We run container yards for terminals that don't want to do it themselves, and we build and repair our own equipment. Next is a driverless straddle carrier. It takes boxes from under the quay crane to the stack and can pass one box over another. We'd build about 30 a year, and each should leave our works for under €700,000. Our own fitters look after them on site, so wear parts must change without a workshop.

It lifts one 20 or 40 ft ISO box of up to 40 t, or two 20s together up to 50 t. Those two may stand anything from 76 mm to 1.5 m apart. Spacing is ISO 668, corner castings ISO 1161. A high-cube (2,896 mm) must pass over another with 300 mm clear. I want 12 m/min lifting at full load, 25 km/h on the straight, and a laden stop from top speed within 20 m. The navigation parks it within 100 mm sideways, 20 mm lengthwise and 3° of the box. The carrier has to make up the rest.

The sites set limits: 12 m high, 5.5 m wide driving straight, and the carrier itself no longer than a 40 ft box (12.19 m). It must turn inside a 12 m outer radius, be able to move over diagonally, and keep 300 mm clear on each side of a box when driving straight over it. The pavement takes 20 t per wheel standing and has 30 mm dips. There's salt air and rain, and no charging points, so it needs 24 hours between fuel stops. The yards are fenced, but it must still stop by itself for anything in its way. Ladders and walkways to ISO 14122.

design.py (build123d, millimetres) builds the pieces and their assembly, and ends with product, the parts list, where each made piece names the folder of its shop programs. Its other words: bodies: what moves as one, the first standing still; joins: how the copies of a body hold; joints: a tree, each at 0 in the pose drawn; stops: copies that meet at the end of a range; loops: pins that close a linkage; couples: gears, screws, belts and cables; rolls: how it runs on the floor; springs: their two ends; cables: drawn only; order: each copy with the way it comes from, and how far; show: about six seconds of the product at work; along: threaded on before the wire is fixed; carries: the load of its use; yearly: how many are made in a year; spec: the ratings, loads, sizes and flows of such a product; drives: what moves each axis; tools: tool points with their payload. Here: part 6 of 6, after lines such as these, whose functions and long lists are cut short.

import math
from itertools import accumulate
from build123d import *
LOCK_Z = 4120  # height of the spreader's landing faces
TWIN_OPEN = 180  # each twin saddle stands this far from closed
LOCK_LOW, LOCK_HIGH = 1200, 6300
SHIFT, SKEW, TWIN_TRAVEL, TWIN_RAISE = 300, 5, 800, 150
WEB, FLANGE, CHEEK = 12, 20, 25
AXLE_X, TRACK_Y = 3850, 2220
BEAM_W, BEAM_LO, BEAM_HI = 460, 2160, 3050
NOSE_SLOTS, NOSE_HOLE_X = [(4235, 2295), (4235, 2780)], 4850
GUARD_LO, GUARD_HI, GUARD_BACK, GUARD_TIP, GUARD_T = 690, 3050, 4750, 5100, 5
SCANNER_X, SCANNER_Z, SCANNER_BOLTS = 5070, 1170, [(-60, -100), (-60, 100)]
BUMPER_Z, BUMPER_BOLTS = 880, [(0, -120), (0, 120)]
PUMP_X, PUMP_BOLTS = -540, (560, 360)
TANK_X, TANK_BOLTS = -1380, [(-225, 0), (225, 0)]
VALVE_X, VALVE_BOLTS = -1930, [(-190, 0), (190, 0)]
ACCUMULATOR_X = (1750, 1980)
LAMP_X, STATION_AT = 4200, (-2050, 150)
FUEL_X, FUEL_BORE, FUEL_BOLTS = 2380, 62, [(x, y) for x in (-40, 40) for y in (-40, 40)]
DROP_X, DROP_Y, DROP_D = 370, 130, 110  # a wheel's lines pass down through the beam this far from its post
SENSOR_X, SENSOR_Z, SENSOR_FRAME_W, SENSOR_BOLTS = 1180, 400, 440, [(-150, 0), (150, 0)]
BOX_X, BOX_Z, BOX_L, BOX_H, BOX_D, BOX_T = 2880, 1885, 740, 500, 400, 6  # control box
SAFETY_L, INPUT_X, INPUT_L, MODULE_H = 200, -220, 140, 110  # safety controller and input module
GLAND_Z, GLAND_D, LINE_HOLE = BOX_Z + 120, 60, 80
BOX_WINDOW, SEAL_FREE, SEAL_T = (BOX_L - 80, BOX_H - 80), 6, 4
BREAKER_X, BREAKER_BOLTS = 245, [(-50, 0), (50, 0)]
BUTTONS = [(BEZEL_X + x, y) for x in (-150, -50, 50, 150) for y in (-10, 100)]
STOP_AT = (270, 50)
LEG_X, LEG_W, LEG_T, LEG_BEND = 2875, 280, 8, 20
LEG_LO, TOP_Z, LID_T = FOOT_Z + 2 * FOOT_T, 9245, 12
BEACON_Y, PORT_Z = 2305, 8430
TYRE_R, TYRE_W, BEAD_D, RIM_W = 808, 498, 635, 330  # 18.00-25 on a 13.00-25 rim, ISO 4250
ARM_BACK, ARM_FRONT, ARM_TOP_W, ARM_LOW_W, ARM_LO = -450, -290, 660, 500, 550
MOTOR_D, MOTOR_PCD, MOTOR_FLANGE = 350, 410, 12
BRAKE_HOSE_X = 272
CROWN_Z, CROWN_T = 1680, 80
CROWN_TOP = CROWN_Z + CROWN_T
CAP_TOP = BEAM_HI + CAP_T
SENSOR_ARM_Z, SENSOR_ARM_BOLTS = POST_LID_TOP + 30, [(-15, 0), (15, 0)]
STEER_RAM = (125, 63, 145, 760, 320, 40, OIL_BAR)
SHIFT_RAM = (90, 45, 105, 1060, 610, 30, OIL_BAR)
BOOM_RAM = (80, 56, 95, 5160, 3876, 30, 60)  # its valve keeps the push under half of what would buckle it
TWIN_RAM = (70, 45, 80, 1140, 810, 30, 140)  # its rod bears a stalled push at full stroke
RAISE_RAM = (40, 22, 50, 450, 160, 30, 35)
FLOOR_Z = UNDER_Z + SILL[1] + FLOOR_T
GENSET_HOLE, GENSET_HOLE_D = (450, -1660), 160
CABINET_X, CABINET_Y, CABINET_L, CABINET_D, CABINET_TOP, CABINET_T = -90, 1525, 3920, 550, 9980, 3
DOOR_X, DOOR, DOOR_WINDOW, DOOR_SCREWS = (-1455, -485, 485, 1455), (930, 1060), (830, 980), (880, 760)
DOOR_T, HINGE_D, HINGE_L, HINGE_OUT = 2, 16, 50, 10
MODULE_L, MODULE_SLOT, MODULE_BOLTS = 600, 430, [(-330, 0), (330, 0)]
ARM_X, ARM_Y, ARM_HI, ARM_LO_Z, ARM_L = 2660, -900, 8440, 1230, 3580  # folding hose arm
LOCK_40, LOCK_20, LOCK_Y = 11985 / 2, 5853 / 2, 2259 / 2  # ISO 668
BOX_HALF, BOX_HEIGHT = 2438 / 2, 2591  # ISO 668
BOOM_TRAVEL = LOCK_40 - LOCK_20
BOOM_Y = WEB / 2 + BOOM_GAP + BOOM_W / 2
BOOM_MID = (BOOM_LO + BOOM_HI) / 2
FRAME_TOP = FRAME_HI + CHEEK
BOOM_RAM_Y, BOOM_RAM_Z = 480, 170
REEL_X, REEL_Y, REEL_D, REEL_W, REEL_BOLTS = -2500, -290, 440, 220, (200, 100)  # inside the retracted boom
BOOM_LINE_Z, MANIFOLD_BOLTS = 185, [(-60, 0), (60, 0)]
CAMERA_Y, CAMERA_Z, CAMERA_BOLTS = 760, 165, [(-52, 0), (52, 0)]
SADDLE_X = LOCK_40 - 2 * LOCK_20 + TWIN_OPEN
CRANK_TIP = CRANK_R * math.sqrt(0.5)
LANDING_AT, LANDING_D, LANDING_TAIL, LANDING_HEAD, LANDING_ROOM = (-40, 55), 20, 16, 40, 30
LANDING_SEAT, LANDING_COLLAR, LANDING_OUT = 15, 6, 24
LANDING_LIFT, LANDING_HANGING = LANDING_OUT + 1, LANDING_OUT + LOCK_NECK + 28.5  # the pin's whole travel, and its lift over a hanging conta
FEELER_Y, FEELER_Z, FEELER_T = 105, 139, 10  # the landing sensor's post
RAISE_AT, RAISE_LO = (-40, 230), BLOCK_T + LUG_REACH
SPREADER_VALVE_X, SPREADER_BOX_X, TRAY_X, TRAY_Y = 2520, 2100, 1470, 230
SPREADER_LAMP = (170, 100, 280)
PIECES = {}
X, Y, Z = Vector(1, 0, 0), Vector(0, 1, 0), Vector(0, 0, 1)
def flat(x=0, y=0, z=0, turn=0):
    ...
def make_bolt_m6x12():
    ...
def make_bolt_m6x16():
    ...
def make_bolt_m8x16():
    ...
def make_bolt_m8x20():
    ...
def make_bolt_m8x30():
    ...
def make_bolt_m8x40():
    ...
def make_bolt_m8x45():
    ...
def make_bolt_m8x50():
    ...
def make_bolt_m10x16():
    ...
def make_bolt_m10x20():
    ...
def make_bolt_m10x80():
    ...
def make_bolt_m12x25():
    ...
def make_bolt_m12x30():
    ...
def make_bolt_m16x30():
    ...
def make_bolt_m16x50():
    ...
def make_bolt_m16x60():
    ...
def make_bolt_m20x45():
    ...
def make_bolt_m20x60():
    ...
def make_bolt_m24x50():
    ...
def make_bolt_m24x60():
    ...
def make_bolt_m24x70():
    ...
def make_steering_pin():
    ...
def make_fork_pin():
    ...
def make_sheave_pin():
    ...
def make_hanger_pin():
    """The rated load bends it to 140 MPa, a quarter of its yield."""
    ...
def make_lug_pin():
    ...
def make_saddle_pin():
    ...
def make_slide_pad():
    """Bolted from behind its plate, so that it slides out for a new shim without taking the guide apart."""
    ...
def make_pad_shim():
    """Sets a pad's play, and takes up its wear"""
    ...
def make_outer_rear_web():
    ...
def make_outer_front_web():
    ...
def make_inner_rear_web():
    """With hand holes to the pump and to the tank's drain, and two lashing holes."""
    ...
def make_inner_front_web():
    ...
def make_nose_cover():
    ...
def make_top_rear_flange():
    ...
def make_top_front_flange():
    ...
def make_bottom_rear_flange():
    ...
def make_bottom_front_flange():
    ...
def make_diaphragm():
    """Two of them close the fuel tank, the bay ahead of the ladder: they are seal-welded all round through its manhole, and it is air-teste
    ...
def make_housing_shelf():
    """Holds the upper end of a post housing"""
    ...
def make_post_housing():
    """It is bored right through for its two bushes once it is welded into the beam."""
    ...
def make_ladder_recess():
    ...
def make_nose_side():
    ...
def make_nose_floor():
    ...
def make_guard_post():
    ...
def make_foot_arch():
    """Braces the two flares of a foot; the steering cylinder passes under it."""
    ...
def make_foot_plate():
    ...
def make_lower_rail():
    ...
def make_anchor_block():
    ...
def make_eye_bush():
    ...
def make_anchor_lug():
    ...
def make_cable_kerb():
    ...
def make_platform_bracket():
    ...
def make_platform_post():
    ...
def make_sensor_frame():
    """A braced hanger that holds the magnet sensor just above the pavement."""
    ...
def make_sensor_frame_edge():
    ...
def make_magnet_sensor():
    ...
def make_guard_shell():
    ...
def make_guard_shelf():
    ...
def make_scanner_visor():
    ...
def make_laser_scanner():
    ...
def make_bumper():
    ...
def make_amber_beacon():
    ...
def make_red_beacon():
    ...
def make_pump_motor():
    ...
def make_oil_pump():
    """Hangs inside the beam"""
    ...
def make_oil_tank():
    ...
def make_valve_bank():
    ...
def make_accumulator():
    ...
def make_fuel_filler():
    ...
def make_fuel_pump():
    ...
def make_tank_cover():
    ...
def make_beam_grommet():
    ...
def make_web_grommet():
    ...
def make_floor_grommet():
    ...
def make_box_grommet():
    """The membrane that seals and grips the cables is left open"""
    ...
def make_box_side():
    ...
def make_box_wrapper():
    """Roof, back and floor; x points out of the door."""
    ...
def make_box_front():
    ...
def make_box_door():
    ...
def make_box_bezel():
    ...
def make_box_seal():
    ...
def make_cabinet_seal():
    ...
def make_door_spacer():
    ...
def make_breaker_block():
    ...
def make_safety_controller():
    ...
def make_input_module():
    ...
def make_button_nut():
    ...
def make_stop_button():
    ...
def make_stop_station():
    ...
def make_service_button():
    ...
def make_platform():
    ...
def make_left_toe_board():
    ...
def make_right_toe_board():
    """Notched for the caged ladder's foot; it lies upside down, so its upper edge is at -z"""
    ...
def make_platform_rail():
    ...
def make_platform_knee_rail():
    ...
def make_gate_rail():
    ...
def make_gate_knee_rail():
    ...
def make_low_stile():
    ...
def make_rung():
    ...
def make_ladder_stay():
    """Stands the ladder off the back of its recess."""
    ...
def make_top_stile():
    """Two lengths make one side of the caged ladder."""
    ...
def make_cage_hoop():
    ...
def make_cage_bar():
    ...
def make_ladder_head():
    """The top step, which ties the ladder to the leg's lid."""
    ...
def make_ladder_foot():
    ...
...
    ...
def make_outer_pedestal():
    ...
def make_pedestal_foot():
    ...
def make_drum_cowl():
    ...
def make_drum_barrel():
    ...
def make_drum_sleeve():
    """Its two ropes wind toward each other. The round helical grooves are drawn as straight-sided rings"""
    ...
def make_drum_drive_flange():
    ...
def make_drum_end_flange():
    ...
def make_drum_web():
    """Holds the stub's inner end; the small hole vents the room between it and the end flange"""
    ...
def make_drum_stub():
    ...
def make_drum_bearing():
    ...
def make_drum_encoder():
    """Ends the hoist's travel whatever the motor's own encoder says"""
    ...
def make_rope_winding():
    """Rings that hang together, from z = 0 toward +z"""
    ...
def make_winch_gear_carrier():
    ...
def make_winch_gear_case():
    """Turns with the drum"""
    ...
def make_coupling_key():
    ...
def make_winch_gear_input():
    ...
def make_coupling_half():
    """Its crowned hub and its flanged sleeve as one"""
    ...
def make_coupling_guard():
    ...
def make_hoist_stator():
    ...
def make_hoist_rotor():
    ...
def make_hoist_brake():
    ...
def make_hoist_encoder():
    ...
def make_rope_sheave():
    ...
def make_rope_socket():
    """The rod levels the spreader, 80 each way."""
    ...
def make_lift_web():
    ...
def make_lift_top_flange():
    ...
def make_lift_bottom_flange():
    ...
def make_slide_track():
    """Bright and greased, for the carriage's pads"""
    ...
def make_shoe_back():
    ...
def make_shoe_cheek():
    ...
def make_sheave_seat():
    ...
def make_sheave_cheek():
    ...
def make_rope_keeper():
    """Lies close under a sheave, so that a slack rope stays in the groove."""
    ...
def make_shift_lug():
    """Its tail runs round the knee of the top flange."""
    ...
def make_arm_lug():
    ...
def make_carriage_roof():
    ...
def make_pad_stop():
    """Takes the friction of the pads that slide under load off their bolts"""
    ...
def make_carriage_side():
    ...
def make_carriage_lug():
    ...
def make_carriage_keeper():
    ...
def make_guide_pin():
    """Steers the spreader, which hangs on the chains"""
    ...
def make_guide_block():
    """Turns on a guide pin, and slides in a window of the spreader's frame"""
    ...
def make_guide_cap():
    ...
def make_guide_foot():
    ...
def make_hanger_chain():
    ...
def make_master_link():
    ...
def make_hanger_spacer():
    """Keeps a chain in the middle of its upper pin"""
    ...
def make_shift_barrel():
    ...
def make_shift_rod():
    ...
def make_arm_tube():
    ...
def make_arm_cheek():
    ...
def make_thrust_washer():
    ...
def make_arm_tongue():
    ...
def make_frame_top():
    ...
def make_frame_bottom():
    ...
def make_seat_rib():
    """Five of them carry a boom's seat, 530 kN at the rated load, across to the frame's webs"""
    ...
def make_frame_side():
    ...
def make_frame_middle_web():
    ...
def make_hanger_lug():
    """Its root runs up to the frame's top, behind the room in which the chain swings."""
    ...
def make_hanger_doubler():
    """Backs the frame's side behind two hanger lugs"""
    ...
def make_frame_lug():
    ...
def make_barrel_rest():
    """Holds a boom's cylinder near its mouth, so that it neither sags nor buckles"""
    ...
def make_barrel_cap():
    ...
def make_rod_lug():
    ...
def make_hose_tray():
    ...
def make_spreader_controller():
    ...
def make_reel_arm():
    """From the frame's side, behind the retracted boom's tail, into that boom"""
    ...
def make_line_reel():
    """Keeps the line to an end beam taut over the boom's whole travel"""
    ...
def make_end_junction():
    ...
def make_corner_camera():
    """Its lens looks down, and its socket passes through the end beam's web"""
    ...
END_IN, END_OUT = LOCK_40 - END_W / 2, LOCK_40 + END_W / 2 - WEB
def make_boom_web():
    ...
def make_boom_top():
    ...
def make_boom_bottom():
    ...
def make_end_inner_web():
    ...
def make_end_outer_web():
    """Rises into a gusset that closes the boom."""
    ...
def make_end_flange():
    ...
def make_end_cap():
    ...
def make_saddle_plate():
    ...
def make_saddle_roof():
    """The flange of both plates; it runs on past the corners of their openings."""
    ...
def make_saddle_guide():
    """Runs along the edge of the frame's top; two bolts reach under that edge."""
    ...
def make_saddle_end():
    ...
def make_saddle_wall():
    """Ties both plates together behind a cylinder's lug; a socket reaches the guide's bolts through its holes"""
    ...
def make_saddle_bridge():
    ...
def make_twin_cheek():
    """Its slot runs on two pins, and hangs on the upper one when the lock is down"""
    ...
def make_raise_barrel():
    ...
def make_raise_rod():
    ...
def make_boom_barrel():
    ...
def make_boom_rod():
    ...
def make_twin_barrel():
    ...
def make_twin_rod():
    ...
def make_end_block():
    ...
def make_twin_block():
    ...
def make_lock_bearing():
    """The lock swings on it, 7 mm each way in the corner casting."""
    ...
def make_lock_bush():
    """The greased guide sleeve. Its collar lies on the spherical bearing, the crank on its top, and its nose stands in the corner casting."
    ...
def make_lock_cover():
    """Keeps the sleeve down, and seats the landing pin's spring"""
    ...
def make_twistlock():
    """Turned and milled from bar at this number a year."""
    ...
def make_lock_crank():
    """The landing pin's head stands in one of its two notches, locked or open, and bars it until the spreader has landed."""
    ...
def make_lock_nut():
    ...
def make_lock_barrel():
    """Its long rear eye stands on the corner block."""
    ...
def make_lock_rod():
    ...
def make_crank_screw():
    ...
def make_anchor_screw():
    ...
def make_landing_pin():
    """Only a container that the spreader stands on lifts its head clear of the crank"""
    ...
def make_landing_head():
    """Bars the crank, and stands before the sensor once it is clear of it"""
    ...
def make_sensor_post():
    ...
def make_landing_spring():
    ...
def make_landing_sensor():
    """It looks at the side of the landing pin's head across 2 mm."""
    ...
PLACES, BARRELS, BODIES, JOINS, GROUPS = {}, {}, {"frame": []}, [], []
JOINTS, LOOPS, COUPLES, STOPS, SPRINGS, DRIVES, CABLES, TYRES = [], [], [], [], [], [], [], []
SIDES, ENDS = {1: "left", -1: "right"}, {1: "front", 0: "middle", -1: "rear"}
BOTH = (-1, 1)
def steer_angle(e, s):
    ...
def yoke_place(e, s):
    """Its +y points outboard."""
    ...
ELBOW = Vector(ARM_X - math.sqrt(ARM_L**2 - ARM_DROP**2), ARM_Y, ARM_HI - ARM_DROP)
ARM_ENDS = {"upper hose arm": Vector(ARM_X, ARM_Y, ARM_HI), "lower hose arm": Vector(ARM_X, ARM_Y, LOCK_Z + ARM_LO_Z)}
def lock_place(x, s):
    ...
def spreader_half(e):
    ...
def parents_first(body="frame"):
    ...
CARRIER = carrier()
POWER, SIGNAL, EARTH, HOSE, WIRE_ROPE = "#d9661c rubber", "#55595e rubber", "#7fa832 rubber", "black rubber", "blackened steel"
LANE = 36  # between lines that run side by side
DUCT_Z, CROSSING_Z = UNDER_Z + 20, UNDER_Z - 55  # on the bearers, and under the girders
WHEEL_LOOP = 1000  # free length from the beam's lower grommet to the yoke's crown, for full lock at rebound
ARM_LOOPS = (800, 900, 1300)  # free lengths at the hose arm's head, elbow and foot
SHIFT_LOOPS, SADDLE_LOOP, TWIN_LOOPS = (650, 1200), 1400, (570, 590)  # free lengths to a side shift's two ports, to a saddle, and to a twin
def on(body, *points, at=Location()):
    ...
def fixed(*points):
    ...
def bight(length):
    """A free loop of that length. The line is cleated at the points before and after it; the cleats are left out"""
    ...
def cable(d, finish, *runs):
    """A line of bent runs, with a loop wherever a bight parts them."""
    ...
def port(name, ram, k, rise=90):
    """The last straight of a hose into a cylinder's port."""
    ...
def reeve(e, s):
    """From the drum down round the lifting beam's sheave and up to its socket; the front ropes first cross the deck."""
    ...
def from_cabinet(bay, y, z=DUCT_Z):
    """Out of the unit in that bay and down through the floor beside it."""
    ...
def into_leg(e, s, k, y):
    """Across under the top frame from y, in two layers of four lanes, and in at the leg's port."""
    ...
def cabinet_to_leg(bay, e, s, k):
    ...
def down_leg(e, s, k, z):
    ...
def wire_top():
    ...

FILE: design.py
def wire_side(s):
    side = lambda *points: fixed(*[(x, s * (TRACK_Y + out), z) for x, out, z in points])
    web, over = -BEAM_W / 2 - 16, CAP_TOP + 10
    ends = {e: BOX_X + e * BOX_L / 2 for e in BOTH}

    def terminal(x, out=55):
        """Down into a module of the control box, x from the box's middle."""
        return side(*[(BOX_X + s * x, out - BOX_D / 2, z) for z in (GLAND_Z, BOX_Z + MODULE_H / 2)])

    def breaker(k, out=55):
        return terminal(BREAKER_X + s * (20 * k - 50), out)

    def button(x, z):
        return side(*[(BOX_X - s * x, out, BOX_Z + z) for out in (BOX_D / 2 + BOX_T + SEAL_T + DOOR_T - 45, 80)])

    def from_box(start, e, out):
        return start[::-1] + side((ends[e] - e * 120, out, GLAND_Z))

    def valve(k, rise):
        """Up out of the k-th port on the bank's top."""
        x, out = VALVE_X - 140 + 40 * min(k, 15 - k), -50 if k < 8 else 50
        return side((x, out, BEAM_HI + 170), (x, out, BEAM_HI + 170 + rise))

    def along_web(k, x):
        """From the valve bank over the edge, and forward along the inner web as far as x."""
        start, z = VALVE_X - 140 + 40 * k, BEAM_HI - 280 + 30 * k
        return valve(k, 110) + side((start, web, BEAM_HI + 280), (start, web, z), (x, web, z))

    def encoder(x, lane):
        return side((x + 6 * lane, 208, over), (x + 6 * lane, 208, SENSOR_ARM_Z + 22), (x + lane, 28, SENSOR_ARM_Z + 22))

    for e in ENDS:
        name, x, toward = f"{ENDS[e]} {SIDES[s]}", e * AXLE_X, -e or 1
        drop, steering = x + toward * DROP_X, f"{name} steering"
        yoke = lambda *points: on(f"{name} yoke", *points, at=yoke_place(e, s))

        def to_yoke(lane, z):
            """Down through the beam, and in a loop to the yoke's crown."""
            return side((drop, DROP_Y + lane, z), (drop, DROP_Y + lane, BEAM_LO)) + bight(WHEEL_LOOP) + yoke((toward * s * 290, -360 - lane, CROWN_TOP + 45))

        feed = {-1: valve(13, 200), 0: along_web(7, 300) + side((300, web, BEAM_HI + 30)), 1: along_web(2, 2250) + side((2250, web, 3340), (2400, 100, 3340))}[e]
        edge, skin = -ARM_TOP_W / 2 - 25, ARM_BACK - 8
        round_arm = yoke((toward * s * -24, skin - 64, CROWN_TOP + 60), (toward * s * -24, skin, CROWN_Z - 100), (edge, skin, CROWN_Z - 250), (edge, -350, CROWN_Z - 350))
        cable(10, HOSE, feed, to_yoke(-22, 3340 if e else BEAM_HI + 30), round_arm, yoke((-BRAKE_HOSE_X, -350, TYRE_R), (-BRAKE_HOSE_X, SPINDLE_U, TYRE_R)))
        for k in (0, 1):
            feed = {-1: valve(15 - k, 110 + 40 * k), 0: along_web(5 + k, 720 - 300 * k) + side((720 - 300 * k, web - 40, 3380)), 1: along_web(k, 2310 - 30 * k) + side((2310 - 30 * k, web, 3320 + 60 * k), (2450, -30, 3320 + 60 * k))}[e]
            cable(16, HOSE, feed, port(steering, STEER_RAM, k, 90 + 60 * k))
        if e:
            cooling = valve(12, 240) if e < 0 else along_web(8, 2130) + side((2130, web, 3400), (2400, 70, 3400))
            for k, d, finish in ((-1, 16, HOSE), (0, 30, POWER), (1, 10, SIGNAL)):
                back = toward * s * 40 * k, ARM_BACK - MOTOR_FLANGE - 20
                tail = yoke((back[0], back[1] - 40, CROWN_TOP + 60), (*back, CROWN_Z - 200), (*back, TYRE_R + 110))
                cable(d, finish, cooling if k < 0 else cabinet_to_leg(1 + e, e, s, k) + down_leg(e, s, k, 3560), to_yoke(LANE * k, 3400), tail)
            cable(8, SIGNAL, cabinet_to_leg(3, e, s, 3), fixed((e * LEG_X, s * BEACON_Y, TOP_Z - 200), (e * LEG_X, s * BEACON_Y, TOP_Z - LID_T)))
            # the 24 V bus runs on from each end's encoder to its beacon, scanner and bumper
            lamp, (slot_x, slot_z), hole = e * LAMP_X, NOSE_SLOTS[1], e * NOSE_HOLE_X
            cable(10, SIGNAL, encoder(x, 7 * e)[::-1], side((lamp, 208, over), (lamp, 35, BEAM_HI + 25)))
            cable(10, SIGNAL, side((lamp, -35, BEAM_HI + 25), (lamp, web - 10, BEAM_HI + 25), (lamp, web - 10, slot_z), (e * slot_x, 0, slot_z), (hole, 0, slot_z), (hole, 0, SCANNER_Z + 55), (e * (SCANNER_X - 80), 0, SCANNER_Z + 55)))
            cable(10, SIGNAL, side((e * (SCANNER_X - 80), 0, SCANNER_Z + 30), (hole, 0, SCANNER_Z + 30), (hole, 0, BUMPER_Z), (e * GUARD_TIP, 0, BUMPER_Z)))
    drop, lower = AXLE_X - DROP_X, BEAM_LO + 30
    cable(28, POWER, cabinet_to_leg(1, -1, s, 2), down_leg(-1, s, 2, 3560), side((-2250, 0, 3520), (-1750, web, 3450), (-1110, web, 3400), (-1110, 0, 3400), (PUMP_X - 440, 0, 3400)))
    cable(16, SIGNAL, cabinet_to_leg(3, 1, s, 2), down_leg(1, s, 2, 3480), side((drop - 32, DROP_Y, 3300), (drop - 32, DROP_Y, GLAND_Z), (ends[1] + 50, -10, GLAND_Z)), from_box(breaker(5), 1, -10)[::-1])
    for k in range(5):  # supply, enable and cross-link, front stops, rear stops, dump valves
        cable(8, SIGNAL, breaker(k, 12 + 8 * k)[::-1], terminal(80 - 20 * k, 12 + 8 * k))
    cable(8, SIGNAL, breaker(5, 20)[::-1], terminal(INPUT_X + 55, 20))
    cable(10, SIGNAL, from_box(breaker(4), 1, 12), side((ends[1] + 40, 12, GLAND_Z), (drop + 32, DROP_Y, GLAND_Z + 60), (drop + 32, DROP_Y, over), (drop + 130, 208, over)), encoder(AXLE_X, -7))
    cable(10, SIGNAL, from_box(breaker(0), -1, -14), side((2400, -14, GLAND_Z), (2400, web, 2050), (2400, web, 2740), (260, web, 2740), (260, web, over - 30), (260, 208, over)), encoder(0, 7))
    cable(10, SIGNAL, encoder(0, -7)[::-1], side((-150, 208, over), (-230, 226, BEAM_HI + 40), (-1120, 226, BEAM_HI + 10), (-1120, 100, BEAM_HI + 700), (TANK_X + 160, 100, BEAM_HI + 700)))
    cable(10, SIGNAL, side((TANK_X - 160, 100, BEAM_HI + 700), (-1680, 100, BEAM_HI + 700), (-1680, 60, BEAM_HI + 150), (VALVE_X + 160, 60, BEAM_HI + 150)))
    cable(10, SIGNAL, side((VALVE_X - 160, 60, BEAM_HI + 150), (-2200, 60, BEAM_HI + 150), (-2350, 208, over)), encoder(-AXLE_X, 7))
    x = s * SENSOR_X + 195
    cable(10, SIGNAL, from_box(terminal(INPUT_X + 55), -1, 6), side((2350, 6, GLAND_Z), (2300, web, lower - 60), (x, web, lower - 60), (x, -16, BEAM_LO - 200), (x + 10, -30, SENSOR_Z - 45)))
    cable(8, SIGNAL, from_box(terminal(-30), -1, 16), side((2300, 16, GLAND_Z), (2250, web, lower - 80), (-1800, web, lower - 40), (-1800, STATION_AT[1], BEAM_LO - 160), (STATION_AT[0] + 90, STATION_AT[1], BEAM_LO - 160)))
    cable(8, SIGNAL, button(*STOP_AT), terminal(-80))
    cable(5, SIGNAL, button(*BUTTONS[0]), terminal(-55))  # reset
    for k, at in enumerate(BUTTONS[1:]):
        cable(5, SIGNAL, button(*at), terminal(INPUT_X + 30 - 14 * k))
    # oil: tank to pump to valve bank and back, and on to the accumulators
    cable(62, HOSE, side((TANK_X, 0, BEAM_HI), (TANK_X, 0, 2780), (PUMP_X - 95, 0, 2780)))
    cable(28, HOSE, side((PUMP_X - 95, 0, 2660), (VALVE_X, 0, 2660), (VALVE_X, 0, BEAM_HI)))
    cable(32, HOSE, side((VALVE_X + 160, 0, BEAM_HI + 100), (TANK_X - 190, 0, BEAM_HI + 100)))
    first, second = ACCUMULATOR_X
    neck = BEAM_HI + 20
    cable(28, HOSE, along_web(4, first - 200), side((first, web - 30, neck - 200), (first, web - 30, neck + 70), (first, -35, neck)))
    cable(28, HOSE, side((first + 35, 0, neck), (second - 35, 0, neck)))
    x, y = GENSET_HOLE[0] + 20 * s, GENSET_HOLE[1] + 30
    engine = fixed((-700 - 20 * s, y, FLOOR_Z + 640), (-700 - 20 * s, y, 9580 + 20 * s), (x, y, 9580 + 20 * s), (x, y, 8460), (2100, y, 8460))
    cable(16, HOSE, engine, into_leg(1, s, 4, y), down_leg(1, s, 4, 3560), side((FUEL_X, 0, 3480), (FUEL_X, 0, BEAM_HI + 50)))
    cable(8, SIGNAL, from_box(breaker(1), -1, -4), side((2375, -4, GLAND_Z), (2165, web, 2050), (2165, web, 3130), (2165, -120, 3130), (FUEL_X, -120, BEAM_HI + 35), (FUEL_X, -30, BEAM_HI + 35)))
    if s < 0:
        for k, feed in enumerate((side((second + 35, 0, neck), (2120, 0, neck), (2120, 110, 3620)), along_web(3, 2210) + side((2210, web, 3620), (2330, 60, 3660)))):
            cable(28, HOSE, feed, down_leg(1, s, 5 + k, 3640 + 30 * k)[::-1], into_leg(1, s, 5 + k, arm_lane(k))[::-1], down_arm(k, SPREADER_VALVE_X + 40 * k, 170))


def arm_lane(k):
    return ARM_Y + 70 + 32 * k


def down_arm(k, x, height):
    """Along both hose arms, with a loop at each pivot, to a unit of that height on the spreader."""
    beside, (upper, lower) = Y * (arm_lane(k) - ARM_Y), ARM_ENDS
    run = lambda name, *shares: on(name, *[ELBOW + beside + (ARM_ENDS[name] - ELBOW) * share for share in shares])
    top = LOCK_Z + FRAME_TOP + height
    head, elbow, foot = map(bight, ARM_LOOPS)
    return head + run(upper, 0.84, 0.12) + elbow + run(lower, 0.12, 0.9) + foot + on("spreader", (x, -110, top + 120), (x, -110, top))


def wire_spreader():
    frame = lambda *points: on("spreader", *points, at=flat(z=LOCK_Z))
    x = CABINET_X + DOOR_X[3] + MODULE_SLOT
    cable(16, SIGNAL, from_cabinet(3, 150, 8560), fixed((x + 200, 0, CROSSING_Z), (2300, arm_lane(2) + 250, CROSSING_Z)), down_arm(2, SPREADER_BOX_X + 150, 280))
    cable(10, SIGNAL, frame((SPREADER_BOX_X + 240, 0, FRAME_TOP + 150), (SPREADER_VALVE_X - 80, 0, FRAME_TOP + 150)))
    x, y, z = Vector(SPREADER_BOX_X, 0, FRAME_TOP) + SPREADER_LAMP
    cable(6, SIGNAL, frame((x - 35, y, z + 35), (x - 80, y, z + 35), (x - 80, y, z)))
    low, face = FRAME_TOP + 10, SPREADER_VALVE_X - 80
    cable(10, SIGNAL, frame((SPREADER_BOX_X - 240, 0, low + 30), (1700, 0, low), (-2200, 0, low), (-face, 0, low + 30)))
    for k in (0, 1):
        y, x, out = -20 - 22 * k, SPREADER_VALVE_X + 30 + 30 * k, -260 - 30 * k
        cable(18, HOSE, frame((x, -160, low + 35), (x, out, low + 35), (1800, out, low), (1300, y, low), (-2200, y, low), (-face, y, low + 30)))
    for e in BOTH:
        end, at = ENDS[e], spreader_half(e)
        half = lambda *points: on("spreader", *points, at=at)
        valve = lambda s, dx, z, out: half((SPREADER_VALVE_X + dx, s * 160, FRAME_TOP + z), (SPREADER_VALVE_X + dx, s * out, FRAME_TOP + z))
        cable(22, HOSE, valve(1, 68, 35, BOOM_RAM_Y), port(f"{end} telescope", BOOM_RAM, 1))
        cable(22, HOSE, valve(-1, 0, 80, BOOM_RAM_Y), half((SPREADER_VALVE_X, -BOOM_RAM_Y, 330)), port(f"{ENDS[-e]} telescope", BOOM_RAM, 0))
        inlet = half((REEL_X - 590, -250, low + 5), (REEL_X - 590, -250, BOOM_MID), (REEL_X - REEL_D / 2, -250, BOOM_MID))
        cable(25, HOSE, half((-SPREADER_VALVE_X - 80, -80, low + 20), (-2690, -150, low + 20), (-2780, -250, low + 5)), inlet)
        outlet = half(*[(REEL_X + REEL_D / 2 + x, -BOOM_Y, BOOM_MID - 180) for x in (0, 200)])
        cable(25, HOSE, outlet, on(f"{end} boom", (END_IN - 300, -BOOM_Y, BOOM_LINE_Z), (END_IN + WEB, -BOOM_Y, BOOM_LINE_Z), at=at))  # the reel pays it out and takes it in
        for k in (0, 1):
            y, top = 60 + 60 * k, FRAME_TOP + 170
            cable(16, HOSE, frame((e * SPREADER_VALVE_X, y, top), (e * SPREADER_VALVE_X, y, top + 100)), bight(SHIFT_LOOPS[k]), port(f"{end} side shift", SHIFT_RAM, 1 - k))
        for s in BOTH:
            corner, twin = f"{end} {SIDES[s * e]}", at * lock_place(SADDLE_X, s)
            to_camera = [(END_IN + 60, y, CAMERA_Z) for y in (s * 42 - BOOM_Y, s * CAMERA_Y)] + [(END_IN + 32, s * CAMERA_Y, CAMERA_Z)]
            cable(6, SIGNAL, on(f"{end} boom", *to_camera, at=at))

            def to_saddle(k, x):
                """Through the tray, in a loop to the saddle's top, and out between its plates, x beside the lock."""
                lane = 2 * k + (s > 0)
                y = TRAY_Y - 20 + 22 * lane
                top = on(f"{end} saddle", (SADDLE_X - s * x, y, 1070), (SADDLE_X - s * x, y, 1010), (SADDLE_X - s * x, s * 520, 900), at=at)
                return valve(1, 20 * lane - 50, 60, y) + half((1900, y, low + 8), (1250, y, low + 8), (1250, y, low + 110)) + bight(SADDLE_LOOP) + top + on(f"{end} saddle", (x, 440, 760), at=twin)

            cable(14, HOSE, to_saddle(2, RAISE_AT[0]), port(f"{corner} twin raise", RAISE_RAM, 0))
            for k, (d, finish, tip, x) in enumerate(((14, HOSE, (CRANK_TIP, 200, 151), CRANK_TIP), (8, SIGNAL, (LANDING_AT[0], FEELER_Y + 19, FEELER_Z + 6), 15))):  # a twin hose and a sensor lead for each lock
                cable(16, HOSE, valve(s, -60, 80 + 40 * k, BOOM_RAM_Y - 40), port(f"{corner} twin shift", TWIN_RAM, k, 270 + 30 * k))
                inside = on(f"{end} boom", *[(LOCK_40 - 10 - 30 * k, y, BOOM_LINE_Z + 10) for y in (s * 42 - BOOM_Y, s * 600)], at=at)
                cable(d, finish, inside, on(f"{end} boom", (*tip[:2], 205), tip, at=at * lock_place(LOCK_40, s)))
                cable(d, finish, to_saddle(k, x), bight(TWIN_LOOPS[k]), on(f"{corner} twin box", (x, tip[1] + 110, 250), (*tip[:2], 220), tip, at=twin))


wire_top()
wire_spreader()
for hand in BOTH:
    wire_side(hand)
    reeve(1, hand)
    reeve(-1, hand)


def copies(piece, shape):
    return [place * shape for place in PLACES[piece]]


if __name__ == "__main__":
    assembly = Compound(children=[
        *copies("Bolt M6x12", make_bolt_m6x12()),  # Bolt M6x12
        *copies("Bolt M6x16", make_bolt_m6x16()),  # Bolt M6x16
        *copies("Bolt M8x16", make_bolt_m8x16()),  # Bolt M8x16
        *copies("Bolt M8x20", make_bolt_m8x20()),  # Bolt M8x20
        *copies("Bolt M8x30", make_bolt_m8x30()),  # Bolt M8x30
        *copies("Bolt M8x40", make_bolt_m8x40()),  # Bolt M8x40
        *copies("Bolt M8x45", make_bolt_m8x45()),  # Bolt M8x45
        *copies("Bolt M8x50", make_bolt_m8x50()),  # Bolt M8x50
        *copies("Bolt M10x16", make_bolt_m10x16()),  # Bolt M10x16
        *copies("Bolt M10x20", make_bolt_m10x20()),  # Bolt M10x20
        *copies("Bolt M10x80", make_bolt_m10x80()),  # Bolt M10x80
        *copies("Bolt M12x25", make_bolt_m12x25()),  # Bolt M12x25
        *copies("Bolt M12x30", make_bolt_m12x30()),  # Bolt M12x30
        *copies("Bolt M16x30", make_bolt_m16x30()),  # Bolt M16x30
        *copies("Bolt M16x50", make_bolt_m16x50()),  # Bolt M16x50
        *copies("Bolt M16x60", make_bolt_m16x60()),  # Bolt M16x60
        *copies("Bolt M20x45", make_bolt_m20x45()),  # Bolt M20x45
        *copies("Bolt M20x60", make_bolt_m20x60()),  # Bolt M20x60
        *copies("Bolt M24x50", make_bolt_m24x50()),  # Bolt M24x50
        *copies("Bolt M24x60", make_bolt_m24x60()),  # Bolt M24x60
        *copies("Bolt M24x70", make_bolt_m24x70()),  # Bolt M24x70
        *copies("Steering pin", make_steering_pin()),  # Steering pin
        *copies("Fork pin", make_fork_pin()),  # Fork pin
        *copies("Sheave pin", make_sheave_pin()),  # Sheave pin
        *copies("Hanger pin", make_hanger_pin()),  # Hanger pin
        *copies("Lug pin", make_lug_pin()),  # Lug pin
        *copies("Saddle pin", make_saddle_pin()),  # Saddle pin
        *copies("Slide pad", make_slide_pad()),  # Slide pad
        *copies("Pad shim", make_pad_shim()),  # Pad shim
        *copies("Outer rear web", make_outer_rear_web()),  # Outer rear web
        *copies("Outer front web", make_outer_front_web()),  # Outer front web
        *copies("Inner rear web", make_inner_rear_web()),  # Inner rear web
        *copies("Inner front web", make_inner_front_web()),  # Inner front web
        *copies("Nose cover", make_nose_cover()),  # Nose cover
        *copies("Top rear flange", make_top_rear_flange()),  # Top rear flange
        *copies("Top front flange", make_top_front_flange()),  # Top front flange
        *copies("Bottom rear flange", make_bottom_rear_flange()),  # Bottom rear flange
        *copies("Bottom front flange", make_bottom_front_flange()),  # Bottom front flange
        *copies("Diaphragm", make_diaphragm()),  # Diaphragm
        *copies("Housing shelf", make_housing_shelf()),  # Housing shelf
        *copies("Post housing", make_post_housing()),  # Post housing
        *copies("Ladder recess", make_ladder_recess()),  # Ladder recess
        *copies("Nose side", make_nose_side()),  # Nose side
        *copies("Nose floor", make_nose_floor()),  # Nose floor
        *copies("Guard post", make_guard_post()),  # Guard post
        *copies("Foot arch", make_foot_arch()),  # Foot arch
        *copies("Foot plate", make_foot_plate()),  # Foot plate
        *copies("Lower rail", make_lower_rail()),  # Lower rail
        *copies("Anchor block", make_anchor_block()),  # Anchor block
        *copies("Eye bush", make_eye_bush()),  # Eye bush
        *copies("Anchor lug", make_anchor_lug()),  # Anchor lug
        *copies("Cable kerb", make_cable_kerb()),  # Cable kerb
        *copies("Platform bracket", make_platform_bracket()),  # Platform bracket
        *copies("Platform post", make_platform_post()),  # Platform post
        *copies("Sensor frame", make_sensor_frame()),  # Sensor frame
        *copies("Sensor frame edge", make_sensor_frame_edge()),  # Sensor frame edge
        *copies("Magnet sensor", make_magnet_sensor()),  # Magnet sensor
        *copies("Guard shell", make_guard_shell()),  # Guard shell
        *copies("Guard shelf", make_guard_shelf()),  # Guard shelf
        *copies("Scanner visor", make_scanner_visor()),  # Scanner visor
        *copies("Laser scanner", make_laser_scanner()),  # Laser scanner
        *copies("Bumper", make_bumper()),  # Bumper
        *copies("Amber beacon", make_amber_beacon()),  # Amber beacon
        *copies("Red beacon", make_red_beacon()),  # Red beacon
        *copies("Pump motor", make_pump_motor()),  # Pump motor
        *copies("Oil pump", make_oil_pump()),  # Oil pump
        *copies("Oil tank", make_oil_tank()),  # Oil tank
        *copies("Valve bank", make_valve_bank()),  # Valve bank
        *copies("Accumulator", make_accumulator()),  # Accumulator
        *copies("Fuel filler", make_fuel_filler()),  # Fuel filler
        *copies("Fuel pump", make_fuel_pump()),  # Fuel pump
        *copies("Tank cover", make_tank_cover()),  # Tank cover
        *copies("Beam grommet", make_beam_grommet()),  # Beam grommet
        *copies("Web grommet", make_web_grommet()),  # Web grommet
        *copies("Floor grommet", make_floor_grommet()),  # Floor grommet
        *copies("Box grommet", make_box_grommet()),  # Box grommet
        *copies("Box side", make_box_side()),  # Box side
        *copies("Box wrapper", make_box_wrapper()),  # Box wrapper
        *copies("Box front", make_box_front()),  # Box front
        *copies("Box door", make_box_door()),  # Box door
        *copies("Box bezel", make_box_bezel()),  # Box bezel
        *copies("Box seal", make_box_seal()),  # Box seal
        *copies("Cabinet seal", make_cabinet_seal()),  # Cabinet seal
        *copies("Door spacer", make_door_spacer()),  # Door spacer
        *copies("Breaker block", make_breaker_block()),  # Breaker block
        *copies("Safety controller", make_safety_controller()),  # Safety controller
        *copies("Input module", make_input_module()),  # Input module
        *copies("Button nut", make_button_nut()),  # Button nut
        *copies("Stop button", make_stop_button()),  # Stop button
        *copies("Stop station", make_stop_station()),  # Stop station
        *copies("Service button", make_service_button()),  # Service button
        *copies("Platform", make_platform()),  # Platform
        *copies("Left toe board", make_left_toe_board()),  # Left toe board
        *copies("Right toe board", make_right_toe_board()),  # Right toe board
        *copies("Platform rail", make_platform_rail()),  # Platform rail
        *copies("Platform knee rail", make_platform_knee_rail()),  # Platform knee rail
        *copies("Gate rail", make_gate_rail()),  # Gate rail
        *copies("Gate knee rail", make_gate_knee_rail()),  # Gate knee rail
        *copies("Low stile", make_low_stile()),  # Low stile
        *copies("Rung", make_rung()),  # Rung
        *copies("Ladder stay", make_ladder_stay()),  # Ladder stay
        *copies("Top stile", make_top_stile()),  # Top stile
        *copies("Cage hoop", make_cage_hoop()),  # Cage hoop
        *copies("Cage bar", make_cage_bar()),  # Cage bar
        *copies("Ladder head", make_ladder_head()),  # Ladder head
        *copies("Ladder foot", make_ladder_foot()),  # Ladder foot
        *copies("Ladder toe plate", make_ladder_toe_plate()),  # Ladder toe plate
        *copies("Leg half", make_leg_half()),  # Leg half
        *copies("Guide strip", make_guide_strip()),  # Guide strip
        *copies("Leg flange", make_leg_flange()),  # Leg flange
        *copies("Leg lid", make_leg_lid()),  # Leg lid
        *copies("Leg diaphragm", make_leg_diaphragm()),  # Leg diaphragm
        *copies("Leg head plate", make_leg_head_plate()),  # Leg head plate
        *copies("Aerial bracket", make_aerial_bracket()),  # Aerial bracket
        *copies("Boom aerial", make_boom_aerial()),  # Boom aerial
        *copies("Yoke crown", make_yoke_crown()),  # Yoke crown
        *copies("Yoke back", make_yoke_back()),  # Yoke back
        *copies("Yoke front", make_yoke_front()),  # Yoke front
        *copies("Yoke edge", make_yoke_edge()),  # Yoke edge
        *copies("Carrier tube", make_carrier_tube()),  # Carrier tube
        *copies("Carrier face", make_carrier_face()),  # Carrier face
        *copies("Wheel post", make_wheel_post()),  # Wheel post
        *copies("Dust sleeve", make_dust_sleeve()),  # Dust sleeve
        *copies("End mudguard", make_end_mudguard()),  # End mudguard
        *copies("Middle mudguard", make_middle_mudguard()),  # Middle mudguard
        *copies("Mudguard stay", make_mudguard_stay()),  # Mudguard stay
        *copies("Mud flap", make_mud_flap()),  # Mud flap
        *copies("Flap strip", make_flap_strip()),  # Flap strip
        *copies("Tyre", make_tyre()),  # Tyre
        *copies("Rim", make_rim()),  # Rim
        *copies("Drive spindle", make_drive_spindle()),  # Drive spindle
        *copies("Drive hub", make_drive_hub()),  # Drive hub
        *copies("Sun shaft", make_sun_shaft()),  # Sun shaft
        *copies("Drive bearing", make_drive_bearing()),  # Drive bearing
        *copies("Drive seal", make_drive_seal()),  # Drive seal
        *copies("Drive brake", make_drive_brake()),  # Drive brake
        *copies("Idler spindle", make_idler_spindle()),  # Idler spindle
        *copies("Idler hub", make_idler_hub()),  # Idler hub
        *copies("Idler bearing", make_idler_bearing()),  # Idler bearing
        *copies("Idler seal", make_idler_seal()),  # Idler seal
        *copies("Idler brake", make_idler_brake()),  # Idler brake
        *copies("Travel stator", make_travel_stator()),  # Travel stator

        *copies("Travel rotor", make_travel_rotor()),  # Travel rotor
        *copies("Travel resolver", make_travel_resolver()),  # Travel resolver
        *copies("Carrier cover", make_carrier_cover()),  # Carrier cover
        *copies("Post bush", make_post_bush()),  # Post bush
        *copies("Post wiper", make_post_wiper()),  # Post wiper
        *copies("Cap bush", make_cap_bush()),  # Cap bush
        *copies("Post head", make_post_head()),  # Post head
        *copies("Post dowel", make_post_dowel()),  # Post dowel
        *copies("Post screw", make_post_screw()),  # Post screw
        *copies("Steering shaft", make_steering_shaft()),  # Steering shaft
        *copies("Thrust bearing", make_thrust_bearing()),  # Thrust bearing
        *copies("Rubber spring", make_rubber_spring()),  # Rubber spring
        *copies("Spring cap", make_spring_cap()),  # Spring cap
        *copies("Lever hub", make_lever_hub()),  # Lever hub
        *copies("Hub nut", make_hub_nut()),  # Hub nut
        *copies("Steering lever", make_steering_lever()),  # Steering lever
        *copies("Post neck", make_post_neck()),  # Post neck
        *copies("Post lid", make_post_lid()),  # Post lid
        *copies("Sensor arm", make_sensor_arm()),  # Sensor arm
        *copies("Steering encoder", make_steering_encoder()),  # Steering encoder
        *copies("Grease nipple", make_grease_nipple()),  # Grease nipple
        *copies("Encoder magnet", make_encoder_magnet()),  # Encoder magnet
        *copies("Steering barrel", make_steering_barrel()),  # Steering barrel
        *copies("Steering rod", make_steering_rod()),  # Steering rod
        *copies("Cross web", make_cross_web()),  # Cross web
        *copies("Cross flange", make_cross_flange()),  # Cross flange
        *copies("Cross end", make_cross_end()),  # Cross end
        *copies("Girder", make_girder()),  # Girder
        *copies("Girder tie", make_girder_tie()),  # Girder tie
        *copies("Bearer", make_bearer()),  # Bearer
        *copies("Cross diaphragm", make_cross_diaphragm()),  # Cross diaphragm
        *copies("Cross cover", make_cross_cover()),  # Cross cover
        *copies("Rope lug", make_rope_lug()),  # Rope lug
        *copies("Lead cheek", make_lead_cheek()),  # Lead cheek
        *copies("Arm hanger", make_arm_hanger()),  # Arm hanger
        *copies("Engine sill", make_engine_sill()),  # Engine sill
        *copies("Engine floor", make_engine_floor()),  # Engine floor
        *copies("Engine hood", make_engine_hood()),  # Engine hood
        *copies("Hood end", make_hood_end()),  # Hood end
        *copies("Hood side", make_hood_side()),  # Hood side
        *copies("Hood door", make_hood_door()),  # Hood door
        *copies("Hood strap", make_hood_strap()),  # Hood strap
        *copies("Door handle", make_door_handle()),  # Door handle
        *copies("Latch pad", make_latch_pad()),  # Latch pad
        *copies("Service tread", make_service_tread()),  # Service tread
        *copies("Hood grille", make_hood_grille()),  # Hood grille
        *copies("Tail pipe", make_tail_pipe()),  # Tail pipe
        *copies("Diesel engine", make_diesel_engine()),  # Diesel engine
        *copies("Generator", make_generator()),  # Generator
        *copies("Radiator", make_radiator()),  # Radiator
        *copies("Silencer", make_silencer()),  # Silencer
        *copies("Cabinet sill", make_cabinet_sill()),  # Cabinet sill
        *copies("Cabinet floor", make_cabinet_floor()),  # Cabinet floor
        *copies("Cabinet shell", make_cabinet_shell()),  # Cabinet shell
        *copies("Cabinet end", make_cabinet_end()),  # Cabinet end
        *copies("Cabinet fan", make_cabinet_fan()),  # Cabinet fan
        *copies("Earth lug", make_earth_lug()),  # Earth lug
        *copies("Cabinet front", make_cabinet_front()),  # Cabinet front
        *copies("Cabinet door", make_cabinet_door()),  # Cabinet door
        *copies("Hinge foot", make_hinge_foot()),  # Hinge foot
        *copies("Hinge cap", make_hinge_cap()),  # Hinge cap
        *copies("Rectifier", make_rectifier()),  # Rectifier
        *copies("Travel inverter", make_travel_inverter()),  # Travel inverter
        *copies("Main controller", make_main_controller()),  # Main controller
        *copies("Hoist inverter", make_hoist_inverter()),  # Hoist inverter
        *copies("Buffer battery", make_buffer_battery()),  # Buffer battery
        *copies("Braking resistor", make_braking_resistor()),  # Braking resistor
        *copies("Radio box", make_radio_box()),  # Radio box
        *copies("Satellite aerial", make_satellite_aerial()),  # Satellite aerial
        *copies("Radio aerial", make_radio_aerial()),  # Radio aerial
        *copies("Aerial mast", make_aerial_mast()),  # Aerial mast
        *copies("Battery stand", make_battery_stand()),  # Battery stand
        *copies("Inverter bracket", make_inverter_bracket()),  # Inverter bracket
        *copies("Walkway", make_walkway()),  # Walkway
        *copies("Walkway rail", make_walkway_rail()),  # Walkway rail
        *copies("Walkway post", make_walkway_post()),  # Walkway post
        *copies("Walkway knee rail", make_walkway_knee_rail()),  # Walkway knee rail
        *copies("High rail", make_high_rail()),  # High rail
        *copies("End rail", make_end_rail()),  # End rail
        *copies("End knee rail", make_end_knee_rail()),  # End knee rail
        *copies("Sign board", make_sign_board()),  # Sign board
        *copies("Front deck", make_front_deck()),  # Front deck
        *copies("Deck step", make_deck_step()),  # Deck step
        *copies("Deck rail", make_deck_rail()),  # Deck rail
        *copies("Deck knee rail", make_deck_knee_rail()),  # Deck knee rail
        *copies("Gate socket", make_gate_socket()),  # Gate socket
        *copies("Front toe board", make_front_toe_board()),  # Front toe board
        *copies("Side toe board", make_side_toe_board()),  # Side toe board
        *copies("Rear toe board", make_rear_toe_board()),  # Rear toe board
        *copies("Rope guard", make_rope_guard()),  # Rope guard
        *copies("Aerial shelf", make_aerial_shelf()),  # Aerial shelf
        *copies("Winch bed", make_winch_bed()),  # Winch bed
        *copies("Inner pedestal", make_inner_pedestal()),  # Inner pedestal
        *copies("Motor shim", make_motor_shim()),  # Motor shim
        *copies("Outer pedestal", make_outer_pedestal()),  # Outer pedestal
        *copies("Pedestal foot", make_pedestal_foot()),  # Pedestal foot
        *copies("Drum cowl", make_drum_cowl()),  # Drum cowl
        *copies("Drum barrel", make_drum_barrel()),  # Drum barrel
        *copies("Drum sleeve", make_drum_sleeve()),  # Drum sleeve
        *copies("Drum drive flange", make_drum_drive_flange()),  # Drum drive flange
        *copies("Drum end flange", make_drum_end_flange()),  # Drum end flange
        *copies("Drum web", make_drum_web()),  # Drum web
        *copies("Drum stub", make_drum_stub()),  # Drum stub
        *copies("Drum bearing", make_drum_bearing()),  # Drum bearing
        *copies("Drum encoder", make_drum_encoder()),  # Drum encoder
        *copies("Rope winding", make_rope_winding()),  # Rope winding
        *copies("Winch gear carrier", make_winch_gear_carrier()),  # Winch gear carrier
        *copies("Winch gear case", make_winch_gear_case()),  # Winch gear case
        *copies("Coupling key", make_coupling_key()),  # Coupling key
        *copies("Winch gear input", make_winch_gear_input()),  # Winch gear input
        *copies("Coupling half", make_coupling_half()),  # Coupling half
        *copies("Coupling guard", make_coupling_guard()),  # Coupling guard
        *copies("Hoist stator", make_hoist_stator()),  # Hoist stator
        *copies("Hoist rotor", make_hoist_rotor()),  # Hoist rotor
        *copies("Hoist brake", make_hoist_brake()),  # Hoist brake
        *copies("Hoist encoder", make_hoist_encoder()),  # Hoist encoder
        *copies("Rope sheave", make_rope_sheave()),  # Rope sheave
        *copies("Rope socket", make_rope_socket()),  # Rope socket
        *copies("Lift web", make_lift_web()),  # Lift web
        *copies("Lift top flange", make_lift_top_flange()),  # Lift top flange
        *copies("Lift bottom flange", make_lift_bottom_flange()),  # Lift bottom flange
        *copies("Slide track", make_slide_track()),  # Slide track
        *copies("Shoe back", make_shoe_back()),  # Shoe back
        *copies("Shoe cheek", make_shoe_cheek()),  # Shoe cheek
        *copies("Sheave seat", make_sheave_seat()),  # Sheave seat
        *copies("Sheave cheek", make_sheave_cheek()),  # Sheave cheek
        *copies("Rope keeper", make_rope_keeper()),  # Rope keeper
        *copies("Shift lug", make_shift_lug()),  # Shift lug
        *copies("Arm lug", make_arm_lug()),  # Arm lug
        *copies("Carriage roof", make_carriage_roof()),  # Carriage roof
        *copies("Pad stop", make_pad_stop()),  # Pad stop
        *copies("Carriage side", make_carriage_side()),  # Carriage side
        *copies("Carriage lug", make_carriage_lug()),  # Carriage lug
        *copies("Carriage keeper", make_carriage_keeper()),  # Carriage keeper
        *copies("Guide pin", make_guide_pin()),  # Guide pin
        *copies("Guide block", make_guide_block()),  # Guide block
        *copies("Guide cap", make_guide_cap()),  # Guide cap
        *copies("Guide foot", make_guide_foot()),  # Guide foot
        *copies("Hanger chain", make_hanger_chain()),  # Hanger chain
        *copies("Master link", make_master_link()),  # Master link
        *copies("Hanger spacer", make_hanger_spacer()),  # Hanger spacer
        *copies("Shift barrel", make_shift_barrel()),  # Shift barrel
        *copies("Shift rod", make_shift_rod()),  # Shift rod
        *copies("Arm tube", make_arm_tube()),  # Arm tube
        *copies("Arm cheek", make_arm_cheek()),  # Arm cheek
        *copies("Thrust washer", make_thrust_washer()),  # Thrust washer
        *copies("Arm tongue", make_arm_tongue()),  # Arm tongue
        *copies("Frame top", make_frame_top()),  # Frame top
        *copies("Frame bottom", make_frame_bottom()),  # Frame bottom
        *copies("Seat rib", make_seat_rib()),  # Seat rib
        *copies("Frame side", make_frame_side()),  # Frame side
        *copies("Frame middle web", make_frame_middle_web()),  # Frame middle web
        *copies("Hanger lug", make_hanger_lug()),  # Hanger lug
        *copies("Hanger doubler", make_hanger_doubler()),  # Hanger doubler
        *copies("Frame lug", make_frame_lug()),  # Frame lug
        *copies("Barrel rest", make_barrel_rest()),  # Barrel rest
        *copies("Barrel cap", make_barrel_cap()),  # Barrel cap
        *copies("Rod lug", make_rod_lug()),  # Rod lug
        *copies("Hose tray", make_hose_tray()),  # Hose tray
        *copies("Spreader controller", make_spreader_controller()),  # Spreader controller
        *copies("Reel arm", make_reel_arm()),  # Reel arm
        *copies("Line reel", make_line_reel()),  # Line reel
        *copies("End junction", make_end_junction()),  # End junction
        *copies("Corner camera", make_corner_camera()),  # Corner camera
        *copies("Boom web", make_boom_web()),  # Boom web
        *copies("Boom top", make_boom_top()),  # Boom top
        *copies("Boom bottom", make_boom_bottom()),  # Boom bottom
        *copies("End inner web", make_end_inner_web()),  # End inner web
        *copies("End outer web", make_end_outer_web()),  # End outer web
        *copies("End flange", make_end_flange()),  # End flange
        *copies("End cap", make_end_cap()),  # End cap
        *copies("Saddle plate", make_saddle_plate()),  # Saddle plate
        *copies("Saddle roof", make_saddle_roof()),  # Saddle roof
        *copies("Saddle guide", make_saddle_guide()),  # Saddle guide
        *copies("Saddle end", make_saddle_end()),  # Saddle end
        *copies("Saddle wall", make_saddle_wall()),  # Saddle wall
        *copies("Saddle bridge", make_saddle_bridge()),  # Saddle bridge
        *copies("Twin cheek", make_twin_cheek()),  # Twin cheek
        *copies("Raise barrel", make_raise_barrel()),  # Raise barrel
        *copies("Raise rod", make_raise_rod()),  # Raise rod
        *copies("Boom barrel", make_boom_barrel()),  # Boom barrel
        *copies("Boom rod", make_boom_rod()),  # Boom rod
        *copies("Twin barrel", make_twin_barrel()),  # Twin barrel
        *copies("Twin rod", make_twin_rod()),  # Twin rod
        *copies("End block", make_end_block()),  # End block
        *copies("Twin block", make_twin_block()),  # Twin block
        *copies("Lock bearing", make_lock_bearing()),  # Lock bearing
        *copies("Lock bush", make_lock_bush()),  # Lock bush
        *copies("Lock cover", make_lock_cover()),  # Lock cover
        *copies("Twistlock", make_twistlock()),  # Twistlock
        *copies("Lock crank", make_lock_crank()),  # Lock crank
        *copies("Lock nut", make_lock_nut()),  # Lock nut
        *copies("Lock barrel", make_lock_barrel()),  # Lock barrel
        *copies("Lock rod", make_lock_rod()),  # Lock rod
        *copies("Crank screw", make_crank_screw()),  # Crank screw
        *copies("Anchor screw", make_anchor_screw()),  # Anchor screw
        *copies("Landing pin", make_landing_pin()),  # Landing pin
        *copies("Landing head", make_landing_head()),  # Landing head
        *copies("Sensor post", make_sensor_post()),  # Sensor post
        *copies("Landing spring", make_landing_spring()),  # Landing spring
        *copies("Landing sensor", make_landing_sensor()),  # Landing sensor
    ])

LOCKS = [f"{ENDS[e]} {SIDES[s]} lock" for e in BOTH for s in BOTH]
STRAIGHT = {f"{ENDS[e]} {SIDES[s]} steering": -steer_angle(e, s) for e in BOTH for s in BOTH}
TWENTY_FOOT = {f"{ENDS[e]} {joint}": -travel for e in BOTH for joint, travel in (("telescope", BOOM_TRAVEL), ("twin shift", TWIN_OPEN))}
TWINS_UP = {f"{ENDS[e]} {SIDES[s]} twin raise": TWIN_RAISE for e in BOTH for s in BOTH}
RUN = 3000
DRIVEN = {f"{ENDS[e]} {SIDES[s]} wheel": round(math.degrees(RUN / TYRE_R)) for e in BOTH for s in BOTH}

product = {
    "name": "Automated straddle carrier",
    "yearly": 30,

    "pieces": PIECES,
    "bodies": BODIES,
    "joins": JOINS,
    "joints": parents_first(),
    "stops": STOPS,
    "loops": LOOPS,
    "couples": COUPLES,
    "springs": SPRINGS,
    "drives": DRIVES,
    "tools": [{"on": "Frame top-1", "at": [0, 0, LOCK_Z], "payload_kg": 50000}],
    "rolls": {"along": [1, 0, 0], "wheels": TYRES},
    # Rails: generator 480 V 300 A -> rectifier, with fuses and main contactor -> DC link 700 V 400 A; its converter feeds the buffer battery and its chopper the braking resistor (orange, 32 and 36 mm);
    #   400 V 2 x 70 A from the rectifier's pump inverters; 24 V 150 A from the main controller, with CAN in the same grey cables; oil 180 bar, 110 l/min a side.
    # Earth: generator and rectifier each to a stud of their own on the frame; every orange cable has an earth core and a screen. Single cores run as one cable
    # Travel motors, 4 x 55 kW, 160 A peak: a 30 mm cable each from the front or rear travel inverter, down the leg and in a loop to the yoke; resolver: 10 mm beside it;
    #   cooling oil: a twin hose from the valve bank. Steering cylinders and wheel brakes: hoses from that side's valve bank.
    # Hoist motor, 165 kW, 440 A peak: a 32 mm cable from each of the two hoist inverters. Its brake (12 mm), its encoder (10 mm) and the drums' limits (8 mm) end there too.
    # Pump motors, 2 x 37 kW: a 28 mm cable each down the rear leg. Red beacons, load cells and cabinet fans: 8 mm from the main controller.
    # Engine control (12 mm), battery management (10 mm) and the resistor's cut-out (8 mm) end at the main controller.
    # Each side's 16 mm cable feeds its breaker block. The five breakers feed the safety controller, the input module, the fuel pump, the front bus
    #   (encoder, beacon, scanner, bumper) and the rear bus (middle encoder, cooler fan, valve bank, rear corner).
    # Stops: each scanner's two OSSDs, and both contacts of each bumper, stop button and stop station, have screened cores and a pair of inputs of their own on that side's safety controller.
    #   Its outputs hold the inverters' safe torque off and the valve bank's two dump valves, which it reads back, and go through the 16 mm cables to the other side's controller.
    #   So any stop cuts all drives and closes all six wheel brakes and the hoist's, and stays latched until the first service button resets it.
    #   The carrier works in a fenced yard. It stops in 18 m from 30 km/h with the rated load; a scanner's warning field slows it to 10 km/h, from which it stops in 3 m.
    # The other seven service buttons have an input each on the input module, and the magnet sensor has its CAN port.
    # Spreader: a 16 mm cable and two 28 mm hoses along the hose arm to its controller and valve banks; from these two hoses to each cylinder, 8 mm to each landing sensor, 6 mm to each camera.
    #   The hoses and leads of each end beam run as one 25 mm line, from a spring reel through the boom to a junction.
    #   A twin hose is one line that ends at one port, and a stroke sensor's lead is strapped to its cylinder's hose
    "cables": CABLES,
    "order": GROUPS + CARRIER.steps,
    "show": [
        {"move": {**STRAIGHT, **TWINS_UP}, "seconds": 1},
        {"move": {"roll": RUN, **DRIVEN, **TWENTY_FOOT}, "seconds": 1.5},
        {"move": {"hoist": BOX_HEIGHT - LOCK_Z, "front side shift": 200, "rear side shift": 100}, "seconds": 1.2},
        {"move": {f"{lock} landing pin": LANDING_OUT for lock in LOCKS}, "seconds": 0.2},
        {"move": {lock: 90 for lock in LOCKS}, "seconds": 0.5},
        {"move": {f"{lock} landing pin": LANDING_HANGING for lock in LOCKS}, "seconds": 0.2},
        {"move": {"hoist": LOCK_HIGH - LOCK_Z, "front side shift": 0, "rear side shift": 0}, "seconds": 1.8},
    ],
    "carries": [{"on": [f"Twistlock-{k}" for k in range(1, 5)], "newtons": 400_000}],  # one 40 t container
    "spec": {"size": [12190, None, 10400], "grams": 50_000_000},
}
